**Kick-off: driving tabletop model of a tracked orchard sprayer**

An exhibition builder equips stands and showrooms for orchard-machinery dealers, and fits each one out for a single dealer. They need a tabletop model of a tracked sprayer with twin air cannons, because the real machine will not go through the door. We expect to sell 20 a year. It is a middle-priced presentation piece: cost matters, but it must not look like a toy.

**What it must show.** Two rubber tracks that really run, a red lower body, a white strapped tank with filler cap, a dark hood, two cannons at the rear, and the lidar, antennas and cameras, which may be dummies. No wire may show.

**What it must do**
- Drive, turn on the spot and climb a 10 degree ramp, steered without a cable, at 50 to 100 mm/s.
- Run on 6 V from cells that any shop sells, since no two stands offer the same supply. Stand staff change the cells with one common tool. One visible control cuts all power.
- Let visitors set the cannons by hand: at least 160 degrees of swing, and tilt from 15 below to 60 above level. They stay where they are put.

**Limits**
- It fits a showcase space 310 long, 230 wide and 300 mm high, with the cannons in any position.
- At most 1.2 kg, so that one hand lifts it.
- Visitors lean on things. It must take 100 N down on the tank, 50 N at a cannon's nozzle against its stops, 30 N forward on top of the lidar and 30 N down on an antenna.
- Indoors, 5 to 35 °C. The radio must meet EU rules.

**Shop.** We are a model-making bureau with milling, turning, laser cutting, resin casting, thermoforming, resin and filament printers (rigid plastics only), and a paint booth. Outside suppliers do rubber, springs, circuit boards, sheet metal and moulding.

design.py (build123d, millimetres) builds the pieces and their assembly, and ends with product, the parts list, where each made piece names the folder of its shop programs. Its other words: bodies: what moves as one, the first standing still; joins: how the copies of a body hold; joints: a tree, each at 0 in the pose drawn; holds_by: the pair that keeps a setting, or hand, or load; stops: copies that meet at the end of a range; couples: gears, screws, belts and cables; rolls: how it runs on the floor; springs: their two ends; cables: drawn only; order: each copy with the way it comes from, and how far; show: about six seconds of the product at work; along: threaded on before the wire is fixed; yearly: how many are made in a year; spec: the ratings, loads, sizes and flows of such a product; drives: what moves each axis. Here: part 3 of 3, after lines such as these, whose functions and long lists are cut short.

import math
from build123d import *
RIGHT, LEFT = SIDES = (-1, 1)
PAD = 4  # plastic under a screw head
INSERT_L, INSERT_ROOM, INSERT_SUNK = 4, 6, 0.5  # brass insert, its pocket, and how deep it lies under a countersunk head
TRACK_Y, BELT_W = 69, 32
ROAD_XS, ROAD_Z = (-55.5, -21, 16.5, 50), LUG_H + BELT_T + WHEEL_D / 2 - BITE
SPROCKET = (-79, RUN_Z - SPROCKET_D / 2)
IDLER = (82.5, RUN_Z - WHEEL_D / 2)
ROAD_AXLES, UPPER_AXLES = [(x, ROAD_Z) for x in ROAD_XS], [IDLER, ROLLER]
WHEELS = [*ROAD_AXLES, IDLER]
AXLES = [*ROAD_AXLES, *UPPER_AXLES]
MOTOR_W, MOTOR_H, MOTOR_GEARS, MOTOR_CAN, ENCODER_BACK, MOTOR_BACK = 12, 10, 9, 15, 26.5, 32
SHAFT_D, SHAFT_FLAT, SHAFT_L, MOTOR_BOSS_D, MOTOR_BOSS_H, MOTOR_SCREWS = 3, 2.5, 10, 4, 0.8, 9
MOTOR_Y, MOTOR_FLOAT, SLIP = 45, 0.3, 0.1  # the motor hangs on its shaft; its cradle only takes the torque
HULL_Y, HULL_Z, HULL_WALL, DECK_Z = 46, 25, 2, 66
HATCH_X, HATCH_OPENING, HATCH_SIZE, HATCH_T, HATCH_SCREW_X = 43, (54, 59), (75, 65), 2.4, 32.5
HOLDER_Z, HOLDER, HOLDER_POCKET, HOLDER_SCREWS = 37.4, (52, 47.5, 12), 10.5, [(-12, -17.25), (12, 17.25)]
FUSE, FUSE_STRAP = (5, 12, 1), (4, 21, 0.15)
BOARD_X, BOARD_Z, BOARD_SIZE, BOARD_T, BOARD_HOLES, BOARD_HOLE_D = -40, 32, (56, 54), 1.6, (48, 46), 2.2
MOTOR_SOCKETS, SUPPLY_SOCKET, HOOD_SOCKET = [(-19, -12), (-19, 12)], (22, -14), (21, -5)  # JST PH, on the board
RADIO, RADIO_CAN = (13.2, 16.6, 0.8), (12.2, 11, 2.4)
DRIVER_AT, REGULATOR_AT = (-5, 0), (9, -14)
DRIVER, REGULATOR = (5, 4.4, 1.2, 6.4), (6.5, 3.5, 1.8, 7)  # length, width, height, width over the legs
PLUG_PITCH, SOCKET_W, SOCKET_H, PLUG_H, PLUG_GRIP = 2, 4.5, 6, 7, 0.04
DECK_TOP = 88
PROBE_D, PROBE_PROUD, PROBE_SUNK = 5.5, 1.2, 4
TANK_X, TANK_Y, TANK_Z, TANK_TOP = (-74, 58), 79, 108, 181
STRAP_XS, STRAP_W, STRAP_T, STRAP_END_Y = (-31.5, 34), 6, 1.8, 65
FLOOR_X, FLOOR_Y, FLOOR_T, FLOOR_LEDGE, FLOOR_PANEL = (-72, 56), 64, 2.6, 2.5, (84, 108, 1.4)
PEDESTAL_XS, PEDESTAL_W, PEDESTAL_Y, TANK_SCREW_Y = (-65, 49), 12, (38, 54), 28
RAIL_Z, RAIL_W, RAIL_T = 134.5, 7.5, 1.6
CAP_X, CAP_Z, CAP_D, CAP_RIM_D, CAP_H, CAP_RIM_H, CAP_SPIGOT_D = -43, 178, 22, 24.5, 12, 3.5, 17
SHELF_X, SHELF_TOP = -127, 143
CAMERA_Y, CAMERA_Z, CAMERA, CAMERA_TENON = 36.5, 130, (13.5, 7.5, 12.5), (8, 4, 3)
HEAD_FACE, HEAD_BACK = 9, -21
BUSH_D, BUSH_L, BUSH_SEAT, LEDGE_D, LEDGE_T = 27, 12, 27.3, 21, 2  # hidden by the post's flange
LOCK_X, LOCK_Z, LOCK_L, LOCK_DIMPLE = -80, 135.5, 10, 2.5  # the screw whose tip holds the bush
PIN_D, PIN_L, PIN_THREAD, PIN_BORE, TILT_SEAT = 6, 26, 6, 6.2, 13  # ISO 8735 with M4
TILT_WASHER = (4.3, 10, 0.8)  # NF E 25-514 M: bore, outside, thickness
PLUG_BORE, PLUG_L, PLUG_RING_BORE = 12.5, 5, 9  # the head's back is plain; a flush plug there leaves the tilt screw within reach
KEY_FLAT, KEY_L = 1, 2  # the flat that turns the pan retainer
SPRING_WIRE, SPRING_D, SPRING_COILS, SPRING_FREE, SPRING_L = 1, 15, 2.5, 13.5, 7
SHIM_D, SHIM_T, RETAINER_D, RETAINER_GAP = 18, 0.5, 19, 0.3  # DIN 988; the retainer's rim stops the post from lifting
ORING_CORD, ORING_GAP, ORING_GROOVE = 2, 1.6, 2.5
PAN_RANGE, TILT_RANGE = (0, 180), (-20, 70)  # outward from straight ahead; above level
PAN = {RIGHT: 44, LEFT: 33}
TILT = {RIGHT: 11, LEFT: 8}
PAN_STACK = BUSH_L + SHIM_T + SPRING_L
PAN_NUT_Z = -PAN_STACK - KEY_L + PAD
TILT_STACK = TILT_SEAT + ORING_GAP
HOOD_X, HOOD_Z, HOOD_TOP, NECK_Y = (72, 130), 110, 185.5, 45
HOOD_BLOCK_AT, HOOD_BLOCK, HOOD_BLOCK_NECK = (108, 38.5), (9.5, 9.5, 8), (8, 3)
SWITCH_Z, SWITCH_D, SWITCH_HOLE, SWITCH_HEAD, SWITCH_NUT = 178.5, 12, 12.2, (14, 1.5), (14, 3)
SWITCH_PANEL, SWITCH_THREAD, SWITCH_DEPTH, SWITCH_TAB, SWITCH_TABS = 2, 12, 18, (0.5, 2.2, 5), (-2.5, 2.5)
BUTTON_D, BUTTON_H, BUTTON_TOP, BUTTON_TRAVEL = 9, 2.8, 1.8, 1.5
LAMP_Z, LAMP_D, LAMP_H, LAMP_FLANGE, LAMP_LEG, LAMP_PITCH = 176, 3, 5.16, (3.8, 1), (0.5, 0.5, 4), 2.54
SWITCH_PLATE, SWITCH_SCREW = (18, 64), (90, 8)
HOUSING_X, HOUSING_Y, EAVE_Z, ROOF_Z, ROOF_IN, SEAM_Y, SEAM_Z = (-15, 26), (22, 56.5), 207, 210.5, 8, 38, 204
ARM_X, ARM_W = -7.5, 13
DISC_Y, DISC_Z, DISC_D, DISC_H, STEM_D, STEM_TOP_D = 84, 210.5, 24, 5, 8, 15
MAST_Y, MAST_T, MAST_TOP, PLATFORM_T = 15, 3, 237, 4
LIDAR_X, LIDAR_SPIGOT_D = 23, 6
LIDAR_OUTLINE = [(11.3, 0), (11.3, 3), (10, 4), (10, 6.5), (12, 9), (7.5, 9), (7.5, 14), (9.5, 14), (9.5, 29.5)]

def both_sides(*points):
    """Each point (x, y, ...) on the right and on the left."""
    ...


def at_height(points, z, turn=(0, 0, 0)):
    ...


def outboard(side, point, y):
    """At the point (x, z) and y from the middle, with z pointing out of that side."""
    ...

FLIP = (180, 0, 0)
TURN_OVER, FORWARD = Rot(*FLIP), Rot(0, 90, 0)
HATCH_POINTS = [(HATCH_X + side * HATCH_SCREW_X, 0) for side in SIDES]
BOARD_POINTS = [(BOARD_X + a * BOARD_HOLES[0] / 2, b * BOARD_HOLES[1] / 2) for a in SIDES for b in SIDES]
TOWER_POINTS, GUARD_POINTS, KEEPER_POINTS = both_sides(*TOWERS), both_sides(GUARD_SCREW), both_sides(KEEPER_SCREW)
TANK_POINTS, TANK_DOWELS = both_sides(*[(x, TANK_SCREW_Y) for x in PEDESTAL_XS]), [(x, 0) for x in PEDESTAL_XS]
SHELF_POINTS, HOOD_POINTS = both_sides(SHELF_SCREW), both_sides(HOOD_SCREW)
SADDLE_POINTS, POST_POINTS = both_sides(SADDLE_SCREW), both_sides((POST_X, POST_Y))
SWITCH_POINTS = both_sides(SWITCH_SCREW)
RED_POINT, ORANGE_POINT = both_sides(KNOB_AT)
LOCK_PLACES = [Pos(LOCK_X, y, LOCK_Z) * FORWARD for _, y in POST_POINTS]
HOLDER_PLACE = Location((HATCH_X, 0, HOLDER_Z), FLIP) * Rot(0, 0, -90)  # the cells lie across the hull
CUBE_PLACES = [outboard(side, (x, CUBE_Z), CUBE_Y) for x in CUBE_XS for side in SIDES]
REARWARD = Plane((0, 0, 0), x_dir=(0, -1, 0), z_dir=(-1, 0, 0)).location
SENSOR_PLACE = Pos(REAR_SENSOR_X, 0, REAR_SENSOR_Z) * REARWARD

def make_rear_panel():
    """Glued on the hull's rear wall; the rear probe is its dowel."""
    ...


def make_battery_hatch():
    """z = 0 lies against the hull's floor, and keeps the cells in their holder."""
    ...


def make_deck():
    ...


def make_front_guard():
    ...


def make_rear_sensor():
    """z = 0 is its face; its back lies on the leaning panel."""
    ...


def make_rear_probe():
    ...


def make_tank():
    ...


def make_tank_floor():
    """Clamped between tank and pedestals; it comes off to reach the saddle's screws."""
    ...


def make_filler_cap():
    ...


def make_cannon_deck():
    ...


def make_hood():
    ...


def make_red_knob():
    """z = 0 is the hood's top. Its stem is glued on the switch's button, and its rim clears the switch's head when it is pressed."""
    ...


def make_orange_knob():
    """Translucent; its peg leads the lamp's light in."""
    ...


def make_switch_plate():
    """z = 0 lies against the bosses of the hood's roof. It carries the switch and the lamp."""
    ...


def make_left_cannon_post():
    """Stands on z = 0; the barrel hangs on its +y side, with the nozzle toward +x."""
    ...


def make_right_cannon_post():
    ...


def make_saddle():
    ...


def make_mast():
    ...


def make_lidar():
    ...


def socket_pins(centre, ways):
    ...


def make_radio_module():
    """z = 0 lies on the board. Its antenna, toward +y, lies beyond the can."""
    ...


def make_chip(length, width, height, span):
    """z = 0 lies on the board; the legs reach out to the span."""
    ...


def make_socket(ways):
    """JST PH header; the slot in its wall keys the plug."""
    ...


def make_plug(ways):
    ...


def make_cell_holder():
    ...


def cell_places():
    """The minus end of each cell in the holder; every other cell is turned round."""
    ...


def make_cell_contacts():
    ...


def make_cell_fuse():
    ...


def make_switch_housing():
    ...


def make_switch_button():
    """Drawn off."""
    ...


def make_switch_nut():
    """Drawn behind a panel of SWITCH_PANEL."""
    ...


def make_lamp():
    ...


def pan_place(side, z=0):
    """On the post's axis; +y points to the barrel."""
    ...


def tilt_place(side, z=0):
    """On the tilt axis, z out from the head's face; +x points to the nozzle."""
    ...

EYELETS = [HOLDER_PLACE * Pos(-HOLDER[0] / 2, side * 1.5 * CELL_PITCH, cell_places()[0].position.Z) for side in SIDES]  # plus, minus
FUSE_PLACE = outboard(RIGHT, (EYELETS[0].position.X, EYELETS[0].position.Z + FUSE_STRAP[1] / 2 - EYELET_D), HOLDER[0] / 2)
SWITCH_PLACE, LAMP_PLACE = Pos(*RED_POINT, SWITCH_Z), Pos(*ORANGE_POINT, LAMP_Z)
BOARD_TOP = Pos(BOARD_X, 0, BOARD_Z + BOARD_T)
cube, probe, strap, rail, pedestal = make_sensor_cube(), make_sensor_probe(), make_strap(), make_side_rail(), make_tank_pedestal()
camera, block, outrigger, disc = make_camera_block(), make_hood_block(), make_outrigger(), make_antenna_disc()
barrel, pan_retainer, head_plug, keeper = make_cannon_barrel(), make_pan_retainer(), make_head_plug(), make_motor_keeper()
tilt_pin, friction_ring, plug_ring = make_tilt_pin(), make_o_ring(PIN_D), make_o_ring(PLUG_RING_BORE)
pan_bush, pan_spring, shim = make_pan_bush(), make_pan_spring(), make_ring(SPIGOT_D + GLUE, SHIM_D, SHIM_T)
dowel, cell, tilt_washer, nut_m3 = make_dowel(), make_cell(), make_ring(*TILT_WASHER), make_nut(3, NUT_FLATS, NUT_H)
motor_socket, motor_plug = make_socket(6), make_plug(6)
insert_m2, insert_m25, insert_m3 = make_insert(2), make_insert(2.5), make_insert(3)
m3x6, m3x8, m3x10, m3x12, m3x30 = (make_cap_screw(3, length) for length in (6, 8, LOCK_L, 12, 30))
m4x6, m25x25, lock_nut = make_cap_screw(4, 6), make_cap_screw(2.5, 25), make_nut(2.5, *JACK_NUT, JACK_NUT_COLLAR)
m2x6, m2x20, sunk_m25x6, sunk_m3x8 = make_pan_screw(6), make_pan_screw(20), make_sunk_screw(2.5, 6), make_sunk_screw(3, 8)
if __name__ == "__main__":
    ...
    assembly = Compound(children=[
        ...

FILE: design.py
        *[place * m2x6 for place in at_height(BOARD_POINTS, BOARD_Z + BOARD_T)],  # Board screw
        BOARD_TOP * Pos(0, (BOARD_SIZE[1] - RADIO[1]) / 2) * make_radio_module(),  # Radio module-1
        BOARD_TOP * Pos(*DRIVER_AT) * make_chip(*DRIVER),  # Motor driver-1
        BOARD_TOP * Pos(*REGULATOR_AT) * make_chip(*REGULATOR),  # Regulator-1
        *[BOARD_TOP * Pos(*point) * motor_socket for point in MOTOR_SOCKETS],  # Motor socket
        *[BOARD_TOP * Pos(*point) * motor_plug for point in MOTOR_SOCKETS],  # Motor plug
        BOARD_TOP * Pos(*SUPPLY_SOCKET) * make_socket(2),  # Supply socket-1
        BOARD_TOP * Pos(*SUPPLY_SOCKET) * make_plug(2),  # Supply plug-1
        BOARD_TOP * Pos(*HOOD_SOCKET) * make_socket(4),  # Hood socket-1
        BOARD_TOP * Pos(*HOOD_SOCKET) * make_plug(4),  # Hood plug-1
        Pos(HATCH_X, 0, HULL_Z) * make_battery_hatch(),  # Battery hatch-1
        *[place * insert_m3 for place in at_height(HATCH_POINTS, HULL_Z, FLIP)],  # Hatch insert
        *[place * sunk_m3x8 for place in at_height(HATCH_POINTS, HULL_Z - HATCH_T, FLIP)],  # Hatch screw
        HOLDER_PLACE * make_cell_holder(),  # Cell holder-1
        HOLDER_PLACE * make_cell_contacts(),  # Cell contacts-1
        FUSE_PLACE * make_cell_fuse(),  # Cell fuse-1
        *[HOLDER_PLACE * place * cell for place in cell_places()],  # Cell
        *[HOLDER_PLACE * place * insert_m25 for place in at_height(HOLDER_SCREWS, -INSERT_SUNK)],  # Holder insert
        *[HOLDER_PLACE * place * sunk_m25x6 for place in at_height(HOLDER_SCREWS, HOLDER[2] - HOLDER_POCKET)],  # Holder screw
        Location() * make_rear_panel(),  # Rear panel-1
        SENSOR_PLACE * make_rear_sensor(),  # Rear sensor-1
        SENSOR_PLACE * make_rear_probe(),  # Rear probe-1
        Location() * make_deck(),  # Deck-1
        *[place * insert_m3 for place in at_height(TOWER_POINTS + GUARD_POINTS, DECK_Z, FLIP)],  # Deck insert
        *[place * m3x8 for place in at_height(TOWER_POINTS, DECK_Z - PAD, FLIP)],  # Hull screw
        Location() * make_front_guard(),  # Front guard-1
        *[place * m3x6 for place in at_height(GUARD_POINTS, DECK_Z - 2, FLIP)],  # Guard screw
        *[place * cube for place in CUBE_PLACES],  # Sensor cube
        *[place * Pos(0, 0, -PROBE_SUNK) * probe for place in CUBE_PLACES],  # Sensor probe
        *[Pos(x, 0, DECK_TOP) * pedestal for x in PEDESTAL_XS],  # Tank pedestal
        *[place * dowel for place in at_height(TANK_DOWELS, DECK_TOP - PAD)],  # Dowel
        Location() * make_tank(),  # Tank-1
        Pos(0, 0, TANK_Z) * make_tank_floor(),  # Tank floor-1
        *[place * insert_m3 for place in at_height(TANK_POINTS, TANK_Z + FLOOR_T, FLIP)],  # Tank insert
        *[place * m3x30 for place in at_height(TANK_POINTS, DECK_TOP - PAD, FLIP)],  # Tank screw
        Pos(CAP_X, 0, CAP_Z) * make_filler_cap(),  # Filler cap-1
        *[Location((x + STRAP_W / 2, 0, 0), (0, 0, 90 - 90 * side)) * strap for side in SIDES for x in STRAP_XS],  # Strap
        *[outboard(side, ((sum(STRAP_XS) + STRAP_W) / 2, RAIL_Z), TANK_Y) * rail for side in SIDES],  # Side rail
        Location() * make_cannon_deck(),  # Cannon deck-1
        *[place * insert_m3 for place in at_height(SHELF_POINTS, DECK_TOP, FLIP)],  # Cannon deck insert
        *[place * m3x8 for place in at_height(SHELF_POINTS + HOOD_POINTS, DECK_TOP - PAD, FLIP)],  # Body screw
        *[Pos(SHELF_X, side * CAMERA_Y, CAMERA_Z) * REARWARD * camera for side in SIDES],  # Camera block
        pan_place(RIGHT) * make_right_cannon_post(),  # Right cannon post-1
        pan_place(LEFT) * make_left_cannon_post(),  # Left cannon post-1
        *[place * pan_bush for place in at_height(POST_POINTS, SHELF_TOP)],  # Pan bush
        *[place * insert_m3 for place in LOCK_PLACES],  # Bush insert
        *[Pos(x + BUSH_D / 2 - LOCK_DIMPLE + LOCK_L, y, LOCK_Z) * FORWARD * m3x10 for x, y in POST_POINTS],  # Bush screw
        *[pan_place(side, -BUSH_L - SHIM_T) * shim for side in SIDES],  # Pan shim
        *[pan_place(side, -PAN_STACK) * pan_spring for side in SIDES],  # Pan spring
        *[pan_place(side, -PAN_STACK) * pan_retainer for side in SIDES],  # Pan retainer
        *[pan_place(side, PAN_NUT_Z) * Rot(0, 0, 90) * nut_m3 for side in SIDES],  # Pan nut
        *[pan_place(side, -PAN_STACK - KEY_L - PAD) * TURN_OVER * m3x12 for side in SIDES],  # Pan screw
        *[tilt_place(side) * barrel for side in SIDES],  # Cannon barrel
        *[tilt_place(side, -TILT_STACK) * tilt_pin for side in SIDES],  # Tilt pin
        *[tilt_place(side, -TILT_SEAT - ORING_GAP / 2) * friction_ring for side in SIDES],  # Friction ring
        *[tilt_place(side, -TILT_STACK) * TURN_OVER * tilt_washer for side in SIDES],  # Tilt washer
        *[tilt_place(side, -TILT_STACK - TILT_WASHER[2]) * TURN_OVER * m4x6 for side in SIDES],  # Tilt screw
        *[tilt_place(side, HEAD_BACK - HEAD_FACE + PLUG_L / 2) * plug_ring for side in SIDES],  # Plug ring
        *[tilt_place(side, HEAD_BACK - HEAD_FACE) * TURN_OVER * head_plug for side in SIDES],  # Head plug
        Location() * make_hood(),  # Hood-1
        *[place * insert_m3 for place in at_height(HOOD_POINTS, DECK_TOP, FLIP)],  # Hood insert
        *[place * block for place in at_height(both_sides(HOOD_BLOCK_AT), HOOD_TOP)],  # Hood block
        Pos(*RED_POINT, HOOD_TOP) * make_red_knob(),  # Red knob-1
        Pos(*ORANGE_POINT, HOOD_TOP) * make_orange_knob(),  # Orange knob-1
        Pos(0, 0, SWITCH_Z) * make_switch_plate(),  # Switch plate-1
        *[place * insert_m3 for place in at_height(SWITCH_POINTS, SWITCH_Z, FLIP)],  # Switch insert
        *[place * m3x8 for place in at_height(SWITCH_POINTS, SWITCH_Z - PAD, FLIP)],  # Switch screw
        SWITCH_PLACE * make_switch_housing(),  # Switch housing-1
        SWITCH_PLACE * make_switch_button(),  # Switch button-1
        SWITCH_PLACE * Pos(0, 0, SWITCH_PANEL - PAD) * make_switch_nut(),  # Switch nut-1
        LAMP_PLACE * make_lamp(),  # Lamp-1
        Location() * make_saddle(),  # Saddle-1
        *[place * insert_m3 for place in at_height(SADDLE_POINTS, TANK_TOP, FLIP)],  # Saddle insert
        *[place * m3x8 for place in at_height(SADDLE_POINTS, TANK_TOP - PAD, FLIP)],  # Saddle screw
        *[Location((ARM_X, side * HOUSING_Y[1], 0), (0, 0, 90 - 90 * side)) * outrigger for side in SIDES],  # Outrigger
        *[Pos(ARM_X, side * DISC_Y, DISC_Z) * disc for side in SIDES],  # Antenna disc
        Location() * make_mast(),  # Mast-1
        Pos(LIDAR_X, 0, MAST_TOP) * make_lidar(),  # Lidar-1
    ])


# ---------------------------------------------------------------- product

BLACK, WHITE, RED = "black paint", "white paint", "#a8161f paint"
ABOVE, BELOW, AHEAD, BEHIND = [0, 0, 1], [0, 0, -1], [1, 0, 0], [-1, 0, 0]
HANDS = [(1, RIGHT, "right"), (2, LEFT, "left")]
MOTOR = "micro metal gear motor N20, 6 V, 60 rpm, encoder"
BEARING = "flanged ball bearing F688ZZ, 8 x 16 x 5, flange 18 x 1.1"
CELL_HOLDER = "battery holder 4 x AAA, 52 x 47.5 x 12, leads, 6 V"
SWITCH = "panel push button 12 mm, latching, flush, 2 A"


def made(material, finish, *names):
    return {name: {"folder": name.lower().replace(" ", "_"), "material": material, "finish": finish} for name in names}


def bought(standard, *names, **more):
    return {name: {"bought": standard, **more} for name in names}


def copies(name, count, n=1):
    """The n-th run of count copies."""
    return [f"{name}-{count * (n - 1) + k + 1}" for k in range(count)]


def fixed(how, names, host):
    return [[name, host, how] for name in names]


def put(names, way=None, travel=20, **more):
    return {"put": [names] if isinstance(names, str) else names, **({"from": list(way), "travel": travel} if way else {}), **more}


def spot(place, x=0, y=0, z=0):
    return list((place * Pos(x, y, z)).position)


def lead(colour, d, *way):
    return {"d": d, "finish": f"{colour} plastic", "through": [["frame", list(point), direction] for point, direction in way]}


def wheels_of(n, hand):
    """Joint, copy and axle of each free wheel of a track."""
    names = [*[f"{hand} road wheel {k + 1}" for k in range(len(ROAD_XS))], f"{hand} idler", f"{hand} upper roller"]
    return list(zip(names, [*copies("Road wheel", len(WHEELS), n), f"Upper roller-{n}"], AXLES))


def axle_parts(kind, n):
    """The sleeves, inserts or screws of a track, in the order of AXLES."""
    return copies(f"Road {kind}", len(ROAD_AXLES), n) + copies(f"Axle {kind}", len(UPPER_AXLES), n)


def post_of(hand):
    return f"{hand.title()} cannon post-1"


def tilt_axis(side):
    heading = math.radians(side * PAN[side])
    return [math.sin(heading), -math.cos(heading), 0]


def track_steps(n, side, hand):
    out, inward = [0, side, 0], [0, -side, 0]
    inserts, wheels = axle_parts("insert", n), [copy for _, copy, _ in wheels_of(n, hand)]
    idler_insert = inserts.pop(AXLES.index(IDLER))
    bearings = zip(copies("Bearing outer ring", 2, n), copies("Bearing inner ring", 2, n))
    return [
        {"group": f"{hand} side plate", "steps": [put(f"{hand.title()} side plate-1"), put(copies("Plate insert", 2, n), inward)]},
        {"group": f"{hand} belt", "steps": [put(f"Track belt-{n}"), put(copies("Track cord", 2, n), in_place="wound")]},  # in the mould
        {"group": f"{hand} carrier", "steps": [put(f"Idler carrier-{n}"), put(idler_insert, out), put(f"Jack nut-{n}", BEHIND)]},
        *[{"group": wheel, "steps": [put(wheel), put(sleeve, out, 30)]} for wheel, sleeve in zip(wheels, axle_parts("sleeve", n))],
        {"group": f"{hand} track unit", "steps": [
            put(f"{hand.title()} track frame-1"),
            put(inserts, out),
            *[put(list(rings), way) for rings, way in zip(bearings, (inward, out))],
            put(f"Sprocket-{n}", out),
            put(f"Sprocket clip-{n}", BEHIND),
            put(f"@{hand} carrier", inward),
            put(f"Jack screw-{n}", AHEAD, 30),
            *[put(f"@{wheel}", out, 30) for wheel in wheels],
            put(axle_parts("screw", n), out, 35),
            put(f"@{hand} belt", in_place="wound"),  # endless: it is rolled on with the idler slack, and stays slack on the bench
            put(f"@{hand} side plate", out, 35),
            put(copies("Plate screw", 2, n), inward),
        ]},
    ]


def cannon_steps(n, side, hand):
    out = Vector(spot(tilt_place(side, 1))) - Vector(spot(tilt_place(side)))
    return [
        {"group": f"{hand} barrel", "steps": [put(f"Cannon barrel-{n}"), put(f"Tilt pin-{n}", -out)]},  # bonded in a jig that stops its end TILT_STACK +-0.03 from the thrust face, which sets the ring's squeeze
        {"group": f"{hand} plug", "steps": [put(f"Head plug-{n}"), put(f"Plug ring-{n}", in_place="opened")]},
        {"group": f"{hand} cannon", "steps": [
            put(post_of(hand)),
            put(f"Pan nut-{n}", -out),
            *[put(f"{name}-{n}", BELOW, 25) for name in ("Pan bush", "Pan shim", "Pan spring", "Pan retainer", "Pan screw")],
            put(f"@{hand} barrel", out, 30),
            *[put(f"{name}-{n}", -out, 30) for name in ("Friction ring", "Tilt washer", "Tilt screw")],
            put(f"@{hand} plug", -out),
        ]},
    ]


def motor_leads(side, socket):
    """Two cores for the winding, four for the encoder."""
    colours = ("red", "black", "yellow", "green", "blue", "white")
    return [
        lead(colour, 0.9, ((SPROCKET[0] + 1.5 * (k - 2.5), side * (MOTOR_Y - ENCODER_BACK), SPROCKET[1] + MOTOR_H / 2), ABOVE), (spot(BOARD_TOP, *pin, PLUG_H), BELOW))
        for k, (colour, pin) in enumerate(zip(colours, socket_pins(socket, 6)))
    ]


def hood_lead(colour, terminal, pin):
    """From the hood down through both slots to its plug. A loop over the cells lets the body stand 60 above the hull while it is plugged in."""
    x, y = SWITCH_SCREW[0], spot(BOARD_TOP, *pin)[0] - spot(BOARD_TOP, *HOOD_SOCKET)[0]
    loop = [((HATCH_X + 15, 24 - y, DECK_Z - 8), BEHIND), ((HATCH_X - 20, -24 - y, DECK_Z - 8), BEHIND)]
    return lead(colour, 1.2, (terminal, BELOW), ((x, -y, DECK_TOP + 25), BELOW), ((x, -y, DECK_TOP - PAD), BELOW), *loop, (spot(BOARD_TOP, *pin, PLUG_H), BELOW))


SUPPLY_PINS = [spot(BOARD_TOP, *pin, PLUG_H) for pin in socket_pins(SUPPLY_SOCKET, 2)]
HOOD_TERMINALS = [
    *[spot(LAMP_PLACE, side * LAMP_PITCH / 2, 0, -LAMP_LEG[2]) for side in SIDES],
    *[spot(SWITCH_PLACE, x, 0, -SWITCH_DEPTH - SWITCH_TAB[2]) for x in SWITCH_TABS],
]

FUSE_END = spot(FUSE_PLACE, 0, FUSE_STRAP[1] / 2)

product = {
    "name": "Tracked twin-cannon orchard sprayer, tabletop model",
    "yearly": 20,
    "pieces": {
        **made("PLA", BLACK, "Rear panel", "Front guard", "Cannon deck", "Hood", "Saddle", "Strap", "Side rail"),
        **made("PLA", "black plastic", "Battery hatch", "Right track frame", "Left track frame", "Tank pedestal", "Motor keeper", "Idler carrier", "Switch plate"),
        **made("PLA", RED, "Hull", "Deck", "Right side plate", "Left side plate"),
        **made("PLA", WHITE, "Tank"),
        **made("PLA", "white plastic", "Tank floor"),
        **made("resin", "black plastic", "Road wheel", "Upper roller", "Sprocket", "Pan bush", "Pan retainer"),
        **made("resin", BLACK, "Right cannon post", "Left cannon post", "Cannon barrel", "Head plug", "Camera block", "Hood block", "Outrigger", "Mast", "Lidar"),
        **made("resin", WHITE, "Filler cap", "Antenna disc", "Sensor cube", "Rear sensor"),
        **made("resin", RED, "Sensor probe", "Rear probe", "Red knob"),
        **made("resin", "#e08a4a plastic", "Orange knob"),
        **made("rubber NR", "black rubber", "Track belt"),
        **made("brass C360", "blackened brass", "Axle sleeve", "Road sleeve"),
        **made("spring steel", "bright steel", "Pan spring"),
        **made("FR4", "green", "Control board"),
        **bought(MOTOR, "Gear motor", material="steel", finish="zinc steel", grams=10.5, threads=[{"male": False, "d": 1.6, "pitch": 0.35, "from": [end * MOTOR_SCREWS / 2, 0, 0], "to": [end * MOTOR_SCREWS / 2, 0, -1.5]} for end in SIDES]),
        **bought(MOTOR, "Motor shaft", material="steel", finish="steel", grams=1.5),
        **bought(BEARING, "Bearing inner ring", material="steel", finish="bright steel", grams=1.4),
        **bought(BEARING, "Bearing outer ring", material="steel", finish="bright steel", grams=2.8),
        **bought(CELL_HOLDER, "Cell holder", material="black plastic", finish="black plastic", grams=8.6),
        **bought(CELL_HOLDER, "Cell contacts", material="spring steel, nickel plated", finish="nickel", grams=1.5, flexible=True),
        **bought("CELL AAA", "Cell"),
        **bought("resettable strap fuse, PTC, 1.2 A hold, 15 V", "Cell fuse", material="nickel", finish="yellow plastic", grams=0.3),
        **bought(SWITCH, "Switch housing", material="stainless steel 304", finish="stainless steel", grams=5, threads=[{"male": True, "d": SWITCH_D, "pitch": 0.75, "from": [0, 0, 0], "to": [0, 0, -SWITCH_THREAD]}]),
        **bought(SWITCH, "Switch button", material="stainless steel 304", finish="stainless steel", grams=0.8),
        **bought(SWITCH, "Switch nut", material="nickel brass", finish="nickel", grams=1.1, threads=[{"male": False, "d": SWITCH_D, "pitch": 0.75, "from": [0, 0, -SWITCH_PANEL], "to": [0, 0, -SWITCH_PANEL - SWITCH_NUT[1]]}]),
        **bought("LED 3", "Lamp"),
        **bought("radio module ESP32-C3-MINI-1, 13.2 x 16.6 x 2.4", "Radio module", material="steel", finish="bright steel", grams=1),
        **bought("dual motor driver DRV8847, HTSSOP-16", "Motor driver", material="black plastic", finish="black plastic", grams=0.1),
        **bought("low-dropout regulator 3.3 V, 1 A, SOT-223", "Regulator", material="black plastic", finish="black plastic", grams=0.1),
        **bought("JST PH header B6B-PH-K, 6 ways, 2 A", "Motor socket", material="pa66", finish="white plastic", grams=0.4),
        **bought("JST PH plug PHR-6, 6 ways, 2 A", "Motor plug", material="pa66", finish="white plastic", grams=0.3),
        **bought("JST PH header B2B-PH-K, 2 ways, 2 A", "Supply socket", material="pa66", finish="white plastic", grams=0.2),
        **bought("JST PH plug PHR-2, 2 ways, 2 A", "Supply plug", material="pa66", finish="white plastic", grams=0.1),
        **bought("JST PH header B4B-PH-K, 4 ways, 2 A", "Hood socket", material="pa66", finish="white plastic", grams=0.3),
        **bought("JST PH plug PHR-4, 4 ways, 2 A", "Hood plug", material="pa66", finish="white plastic", grams=0.2),
        **bought("aramid cord 0.3, dipped for rubber, five turns", "Track cord", material="aramid cord", finish="black fabric", grams=0.25),
        **bought("shim ring 12 x 18 x 0.5, steel, DIN 988", "Pan shim", material="steel", finish="bright steel", grams=0.55),
        **bought("DIN6799 6", "Sprocket clip"),
        **bought("ORING 6x2", "Friction ring"),
        **bought("ORING 9x2", "Plug ring"),
        **bought("dowel pin with internal thread ISO 8735, 6 x 26, M4", "Tilt pin", material="steel", finish="bright steel", grams=5, threads=[{"male": False, "d": 4, "pitch": 0.7, "from": [0, 0, 0], "to": [0, 0, PIN_THREAD]}]),
        **bought("plain washer NF E 25-514 M, 4.3 x 10 x 0.8", "Tilt washer", material="steel", finish="zinc steel", grams=0.4),
        **bought("ISO4032 M3", "Pan nut"),
        **bought("ISO10511 M2.5", "Jack nut"),
        **bought("ISO2338 3x28", "Dowel"),
        **bought("INSERT M2x4", "Axle insert", "Board insert"),
        **bought("INSERT M2.5x4", "Holder insert", "Road insert"),
        **bought("INSERT M3x4", "Tenon insert", "Keeper insert", "Plate insert", "Hatch insert", "Deck insert", "Tank insert", "Cannon deck insert", "Bush insert", "Hood insert", "Switch insert", "Saddle insert"),
        **bought("ISO4762 M4x6", "Tilt screw"),
        **bought("ISO4762 M3x6", "Plate screw", "Guard screw"),
        **bought("ISO4762 M3x8", "Hull screw", "Keeper screw", "Body screw", "Switch screw", "Saddle screw"),
        **bought("ISO4762 M3x10", "Bush screw"),
        **bought("ISO4762 M3x12", "Tenon screw", "Pan screw"),
        **bought("ISO4762 M2.5x25", "Jack screw"),
        **bought("ISO4762 M2.5x25", "Road screw", finish="stainless steel"),
        **bought("ISO4762 M3x30", "Tank screw"),
        **bought("ISO7045 M2x6", "Board screw"),
        **bought("ISO7045 M2x20", "Axle screw", finish="stainless steel"),
        **bought("ISO10642 M2.5x6", "Holder screw"),
        **bought("ISO10642 M3x8", "Hatch screw"),
    },
    "bodies": {
        "frame": ["Hull-1"],
        **{f"{hand} sprocket": [f"Sprocket-{n}", f"Sprocket clip-{n}", f"Motor shaft-{n}", *copies("Bearing inner ring", 2, n)] for n, side, hand in HANDS},
        **{joint: [copy] for n, side, hand in HANDS for joint, copy, _ in wheels_of(n, hand)},
        **{f"{hand} post": [post_of(hand), *[f"{name}-{n}" for name in ("Pan retainer", "Pan nut", "Pan screw", "Head plug", "Plug ring")]] for n, side, hand in HANDS},
        **{f"{hand} barrel": [f"{name}-{n}" for name in ("Cannon barrel", "Tilt pin", "Friction ring", "Tilt washer", "Tilt screw")] for n, side, hand in HANDS},
        "button": ["Switch button-1", "Red knob-1"],
    },
    "joins": [  # the inserts are drawn at the size of their holes; their knurl is 0.4 larger and is melted into the PLA
        *fixed("press", copies("Tenon insert", 4) + copies("Keeper insert", 2) + copies("Board insert", 4) + copies("Hatch insert", 2) + copies("Holder insert", 2), "Hull-1"),
        *fixed("press", copies("Deck insert", 6), "Deck-1"),
        *fixed("press", copies("Tank insert", 4), "Tank-1"),
        *fixed("press", copies("Cannon deck insert", 2) + copies("Bush insert", 2), "Cannon deck-1"),
        *fixed("press", copies("Hood insert", 2) + copies("Switch insert", 2), "Hood-1"),
        *fixed("press", copies("Saddle insert", 2), "Saddle-1"),
        ["Cell fuse-1", "Cell contacts-1", "solder"],
        ["Lamp-1", "Switch plate-1", "glue"],
        ["Red knob-1", "Switch button-1", "glue"],
        *fixed("solder", [*copies("Motor socket", 2), "Supply socket-1", "Hood socket-1", "Radio module-1", "Motor driver-1", "Regulator-1"], "Control board-1"),
        *[[f"{name} plug-1", f"{name} socket-1", "press"] for name in ("Supply", "Hood")],
        ["Rear panel-1", "Hull-1", "glue"],
        ["Rear sensor-1", "Rear panel-1", "glue"],
        ["Rear probe-1", "Rear sensor-1", "glue"],
        *fixed("glue", copies("Dowel", 2) + copies("Sensor cube", 4) + copies("Sensor probe", 4), "Deck-1"),
        *fixed("glue", ["Filler cap-1", *copies("Strap", 4), *copies("Side rail", 2)], "Tank-1"),
        *fixed("glue", copies("Camera block", 2), "Cannon deck-1"),
        *fixed("glue", [*copies("Hood block", 2), "Orange knob-1"], "Hood-1"),
        *fixed("glue", [*copies("Outrigger", 2), "Mast-1"], "Saddle-1"),
        ["Lidar-1", "Mast-1", "glue"],
        *[join for n, side, hand in HANDS for join in [
            *fixed("overmould", copies("Track cord", 2, n), f"Track belt-{n}"),
            *[[insert, f"Idler carrier-{n}" if axle == IDLER else f"{hand.title()} track frame-1", "press"] for insert, axle in zip(axle_parts("insert", n), AXLES)],
            *fixed("press", copies("Plate insert", 2, n), f"{hand.title()} side plate-1"),
            *fixed("press", copies("Bearing outer ring", 2, n), f"{hand.title()} track frame-1"),
            [f"Sprocket clip-{n}", f"Sprocket-{n}", "snap"],
            [f"Motor plug-{n}", f"Motor socket-{n}", "press"],
            *fixed("press", [post_of(hand), f"Head plug-{n}"], f"Plug ring-{n}"),  # the ring is squeezed by 20%
            [f"Tilt pin-{n}", f"Cannon barrel-{n}", "glue"],
            [f"Antenna disc-{n}", f"Outrigger-{n}", "glue"],
        ]],
    ],
    # The screws of the axles and of both pivots go in with thread-locker.
    "joints": [
        *[{"name": f"{hand} track", "type": "hinge", "on": "frame", "moves": f"{hand} sprocket", "at": spot(outboard(side, SPROCKET, TRACK_Y)), "axis": [0, 1, 0]} for n, side, hand in HANDS],
        *[{"name": joint, "type": "hinge", "on": "frame", "moves": joint, "at": spot(outboard(side, axle, TRACK_Y)), "axis": [0, 1, 0]} for n, side, hand in HANDS for joint, _, axle in wheels_of(n, hand)],
        *[{"name": f"{hand} pan", "type": "hinge", "on": "frame", "moves": f"{hand} post", "at": spot(pan_place(side)), "axis": [0, 0, side], "range": [end - PAN[side] for end in PAN_RANGE], "holds_by": [post_of(hand), f"Pan bush-{n}"]} for n, side, hand in HANDS],
        *[{"name": f"{hand} tilt", "type": "hinge", "on": f"{hand} post", "moves": f"{hand} barrel", "at": spot(tilt_place(side)), "axis": tilt_axis(side), "range": [end - TILT[side] for end in TILT_RANGE], "holds_by": [f"Friction ring-{n}", post_of(hand)]} for n, side, hand in HANDS],
        {"name": "main switch", "type": "slide", "on": "frame", "moves": "button", "at": spot(SWITCH_PLACE, z=BUTTON_TOP), "axis": BELOW, "range": [0, BUTTON_TRAVEL], "holds_by": ["Switch button-1", "Switch housing-1"]},
    ],
    "stops": [
        *[{"joint": f"{hand} pan", "at": end - PAN[side], "between": [post_of(hand), f"Pan bush-{n}"]} for n, side, hand in HANDS for end in PAN_RANGE],
        *[{"joint": f"{hand} tilt", "at": end - TILT[side], "between": [f"Cannon barrel-{n}", post_of(hand)]} for n, side, hand in HANDS for end in TILT_RANGE],
    ],
    "springs": [{"copy": f"Pan spring-{n}", "from": ["frame", spot(pan_place(side, SPRING_L - PAN_STACK))], "to": [f"{hand} post", spot(pan_place(side, -PAN_STACK))]} for n, side, hand in HANDS],
    # The belts run round with the wheels; they are listed with the frame
    "couples": [{"follows": joint, "drive": f"{hand} track", "between": [copy, f"Sprocket-{n}"], "belt": f"Track belt-{n}"} for n, side, hand in HANDS for joint, copy, _ in wheels_of(n, hand)],
    # The driver's limit of 0.2 A holds the peak to 0.08 N m, which is still enough to spin a track on the table
    "drives": [{"joint": f"{hand} track", "by": [f"Gear motor-{n}", f"Motor shaft-{n}"], "rated": 0.045, "peak": 0.08, "speed": 360, "brake": False} for n, side, hand in HANDS],
    # The road wheels run on the belts, which lie on the floor, and the sprockets drive them through the belts
    "rolls": {"along": AHEAD, "wheels": [[joint, copy] for n, side, hand in HANDS for joint, copy, _ in wheels_of(n, hand)[:len(ROAD_XS)]], "driven_by": "right road wheel 1"},
    # The whole drive and its wiring
    # 6 V, 0.75 A at most: four alkaline AAA cells -> 1.2 A resettable fuse on the holder's plus eyelet -> red lead -> J1; black lead -> J1.
    # Main switch and stop, under the red knob: J1 -> J5 -> red cores -> switch -> J5 -> all of the board. It cuts both drives.
    # 6 V, 0.2 A at most, each motor: DRV8847 bridge B -> J2 (right), bridge A -> J3 (left), red and white cores; shorting a winding brakes it.
    # 3.3 V, 0.35 A at most, from the board's regulator: ESP32-C3 controller, driven from a phone; both encoders (blue and black cores).
    # 3.3 V, 6 mA: the lamp under the orange knob, on J5 (yellow and black cores); it burns while the switch is on.
    # Encoder channels: yellow and green cores, to four inputs of the ESP32-C3, which stops both drives on a stall or a lost link.
    # The cannons, lidar, antennas and sensors take no current.
    "cables": [
        lead("red", 1.4, (FUSE_END, ABOVE), ((BOARD_X + 45, -20, DECK_Z - 8), BEHIND), (SUPPLY_PINS[0], BELOW)),
        lead("black", 1.4, (spot(EYELETS[1]), [0, -0.3, 1]), ((HATCH_X, -22, DECK_Z - 14), BEHIND), ((BOARD_X + 45, -17, DECK_Z - 12), BEHIND), (SUPPLY_PINS[1], BELOW)),
        *[hood_lead(*core) for core in zip(("black", "yellow", "red", "red"), HOOD_TERMINALS, socket_pins(HOOD_SOCKET, 4))],
        *[core for side, socket in zip(SIDES, MOTOR_SOCKETS) for core in motor_leads(side, socket)],
    ],
    "order": [
        *[step for hand in HANDS for step in track_steps(*hand) + cannon_steps(*hand)],
        {"group": "board", "steps": [put("Control board-1"), put(["Radio module-1", "Motor driver-1", "Regulator-1"], ABOVE), put([*copies("Motor socket", 2), "Supply socket-1", "Hood socket-1"], ABOVE)]},
        {"group": "holder", "steps": [put(["Cell holder-1", "Cell contacts-1"]), put("Cell fuse-1", [0, RIGHT, 0])]},
        {"group": "cannon deck", "steps": [
            put("Cannon deck-1"),
            put(copies("Cannon deck insert", 2), BELOW),
            put(copies("Bush insert", 2), AHEAD),
            put(copies("Camera block", 2), BEHIND),
            *[put(f"@{hand} cannon", ABOVE, 35) for n, side, hand in HANDS],
            put(copies("Bush screw", 2), AHEAD),
        ]},
        {"group": "switch", "steps": [
            put("Switch plate-1"),
            put(["Switch housing-1", "Switch button-1"], ABOVE, 30),
            put("Switch nut-1", BELOW, 25),
            put("Red knob-1", ABOVE),
            put("Lamp-1", BELOW),
        ]},
        {"group": "hood", "steps": [
            put("Hood-1"),
            put(copies("Hood insert", 2), BELOW),
            put(copies("Switch insert", 2), BELOW, 100),
            put("@switch", path=[[0, 0, -12], [-50, 0, 0]]),
            put(copies("Switch screw", 2), BELOW, 100),
            put([*copies("Hood block", 2), "Orange knob-1"], ABOVE),
        ]},
        {"group": "saddle", "steps": [put("Saddle-1"), put(copies("Saddle insert", 2), BELOW)]},
        {"group": "tank", "steps": [
            put("Tank-1"),
            put(copies("Tank insert", 4), BELOW),
            *[put(copies("Strap", 2, n), [0, side, 0], 85) for n, side, hand in HANDS],
            *[put(f"Side rail-{n}", [0, side, 0]) for n, side, hand in HANDS],
            put("@saddle", ABOVE),
            put(copies("Saddle screw", 2), BELOW, 90),
            put("Filler cap-1", ABOVE),
            put("@cannon deck", BEHIND, 70),
            put("@hood", AHEAD),
        ]},
        {"group": "body", "steps": [
            put("Deck-1"),
            put(copies("Deck insert", 6), BELOW),
            put(copies("Dowel", 2), ABOVE),
            put(copies("Tank pedestal", 2), ABOVE, 30),
            put("Tank floor-1", ABOVE),
            put("@tank", ABOVE, 40),
            put(copies("Tank screw", 4) + copies("Body screw", 4), BELOW, 55),
            put("Front guard-1", BELOW),
            put(copies("Guard screw", 2), BELOW),
            *[put([f"{name}-{n}", f"{name}-{n + 2}"], [0, side, 0], 25) for name in ("Sensor cube", "Sensor probe") for n, side, hand in HANDS],
        ]},
        put("Hull-1"),
        put(copies("Tenon insert", 4) + copies("Keeper insert", 2) + copies("Board insert", 4), ABOVE, 45),
        put(copies("Hatch insert", 2) + copies("Holder insert", 2), BELOW, 25),
        *[put(name, BEHIND) for name in ("Rear panel-1", "Rear sensor-1", "Rear probe-1")],
        *[put(f"@{hand} track unit", [0, side, 0], 40) for n, side, hand in HANDS],
        put(copies("Tenon screw", 4), ABOVE, 45),  # the hull now backs the idler carriers: the belts are tensioned to 5 N from the front
        *[put([f"Gear motor-{n}", f"Motor shaft-{n}"], path=[[0, -side * 16, 0], [0, 0, 35]]) for n, side, hand in HANDS],
        put(copies("Motor keeper", 2), ABOVE, 30),
        put(copies("Keeper screw", 2), ABOVE, 30),
        put("@board", ABOVE, 45),
        put(copies("Board screw", 4), ABOVE, 45),
        put("@holder", BELOW, 30),
        put(copies("Holder screw", 2), BELOW, 25),
        put([*copies("Motor plug", 2), "Supply plug-1"], ABOVE, 40),
        put("Hood plug-1", ABOVE, 40),  # with the body held over the hull
        put("@body", ABOVE, 30),
        put(copies("Hull screw", 4), BELOW, 55),
        put("Mast-1", ABOVE, 35),
        put("Lidar-1", ABOVE),
        *[put(f"Outrigger-{n}", [0, side, 0]) for n, side, hand in HANDS],
        put(copies("Antenna disc", 2), ABOVE),
        put(copies("Cell", 4), BELOW),
        put("Battery hatch-1", BELOW),
        put(copies("Hatch screw", 2), BELOW),
    ],
    "show": [
        {"move": {"main switch": BUTTON_TRAVEL}, "seconds": 0.3},
        {"light": True, "seconds": 0.2},
        {"move": {"right pan": 90 - PAN[RIGHT], "left pan": 90 - PAN[LEFT], "right tilt": 20, "left tilt": 20}, "seconds": 1},
        {"move": {"right track": 630, "left track": 630, "right tilt": 55, "left tilt": 55}, "seconds": 2, "steady": True},
        {"move": {"right track": 1170, "left track": 1170, "right pan": 110, "left pan": 120, "right tilt": -15, "left tilt": -15}, "seconds": 1.7, "steady": True},
        {"move": {"right pan": 0, "left pan": 0, "right tilt": 0, "left tilt": 0}, "seconds": 1},
    ],
    "spec": {
        "grams": 940,  # an estimate
        "size": [270, 203, 267],
        "volts": 6,
        "loads": [  # a hand: on the tank, which stays dry, against the cannons' stops, and on what stands out
            {"on": "Tank-1", "newtons": 100, "way": BELOW, "at": [STRAP_XS[0] - STRAP_W, 0, CAP_Z]},
            *[{"joint": f"right {axis}", "newtons": 50} for axis in ("pan", "tilt")],
            {"on": "Lidar-1", "newtons": 30, "way": AHEAD, "at": [LIDAR_X, 0, MAST_TOP + LIDAR_OUTLINE[-1][1]]},
            {"on": "Antenna disc-1", "newtons": 30, "way": BELOW, "at": [ARM_X, RIGHT * DISC_Y, DISC_Z + DISC_H]},
        ],
    },
}
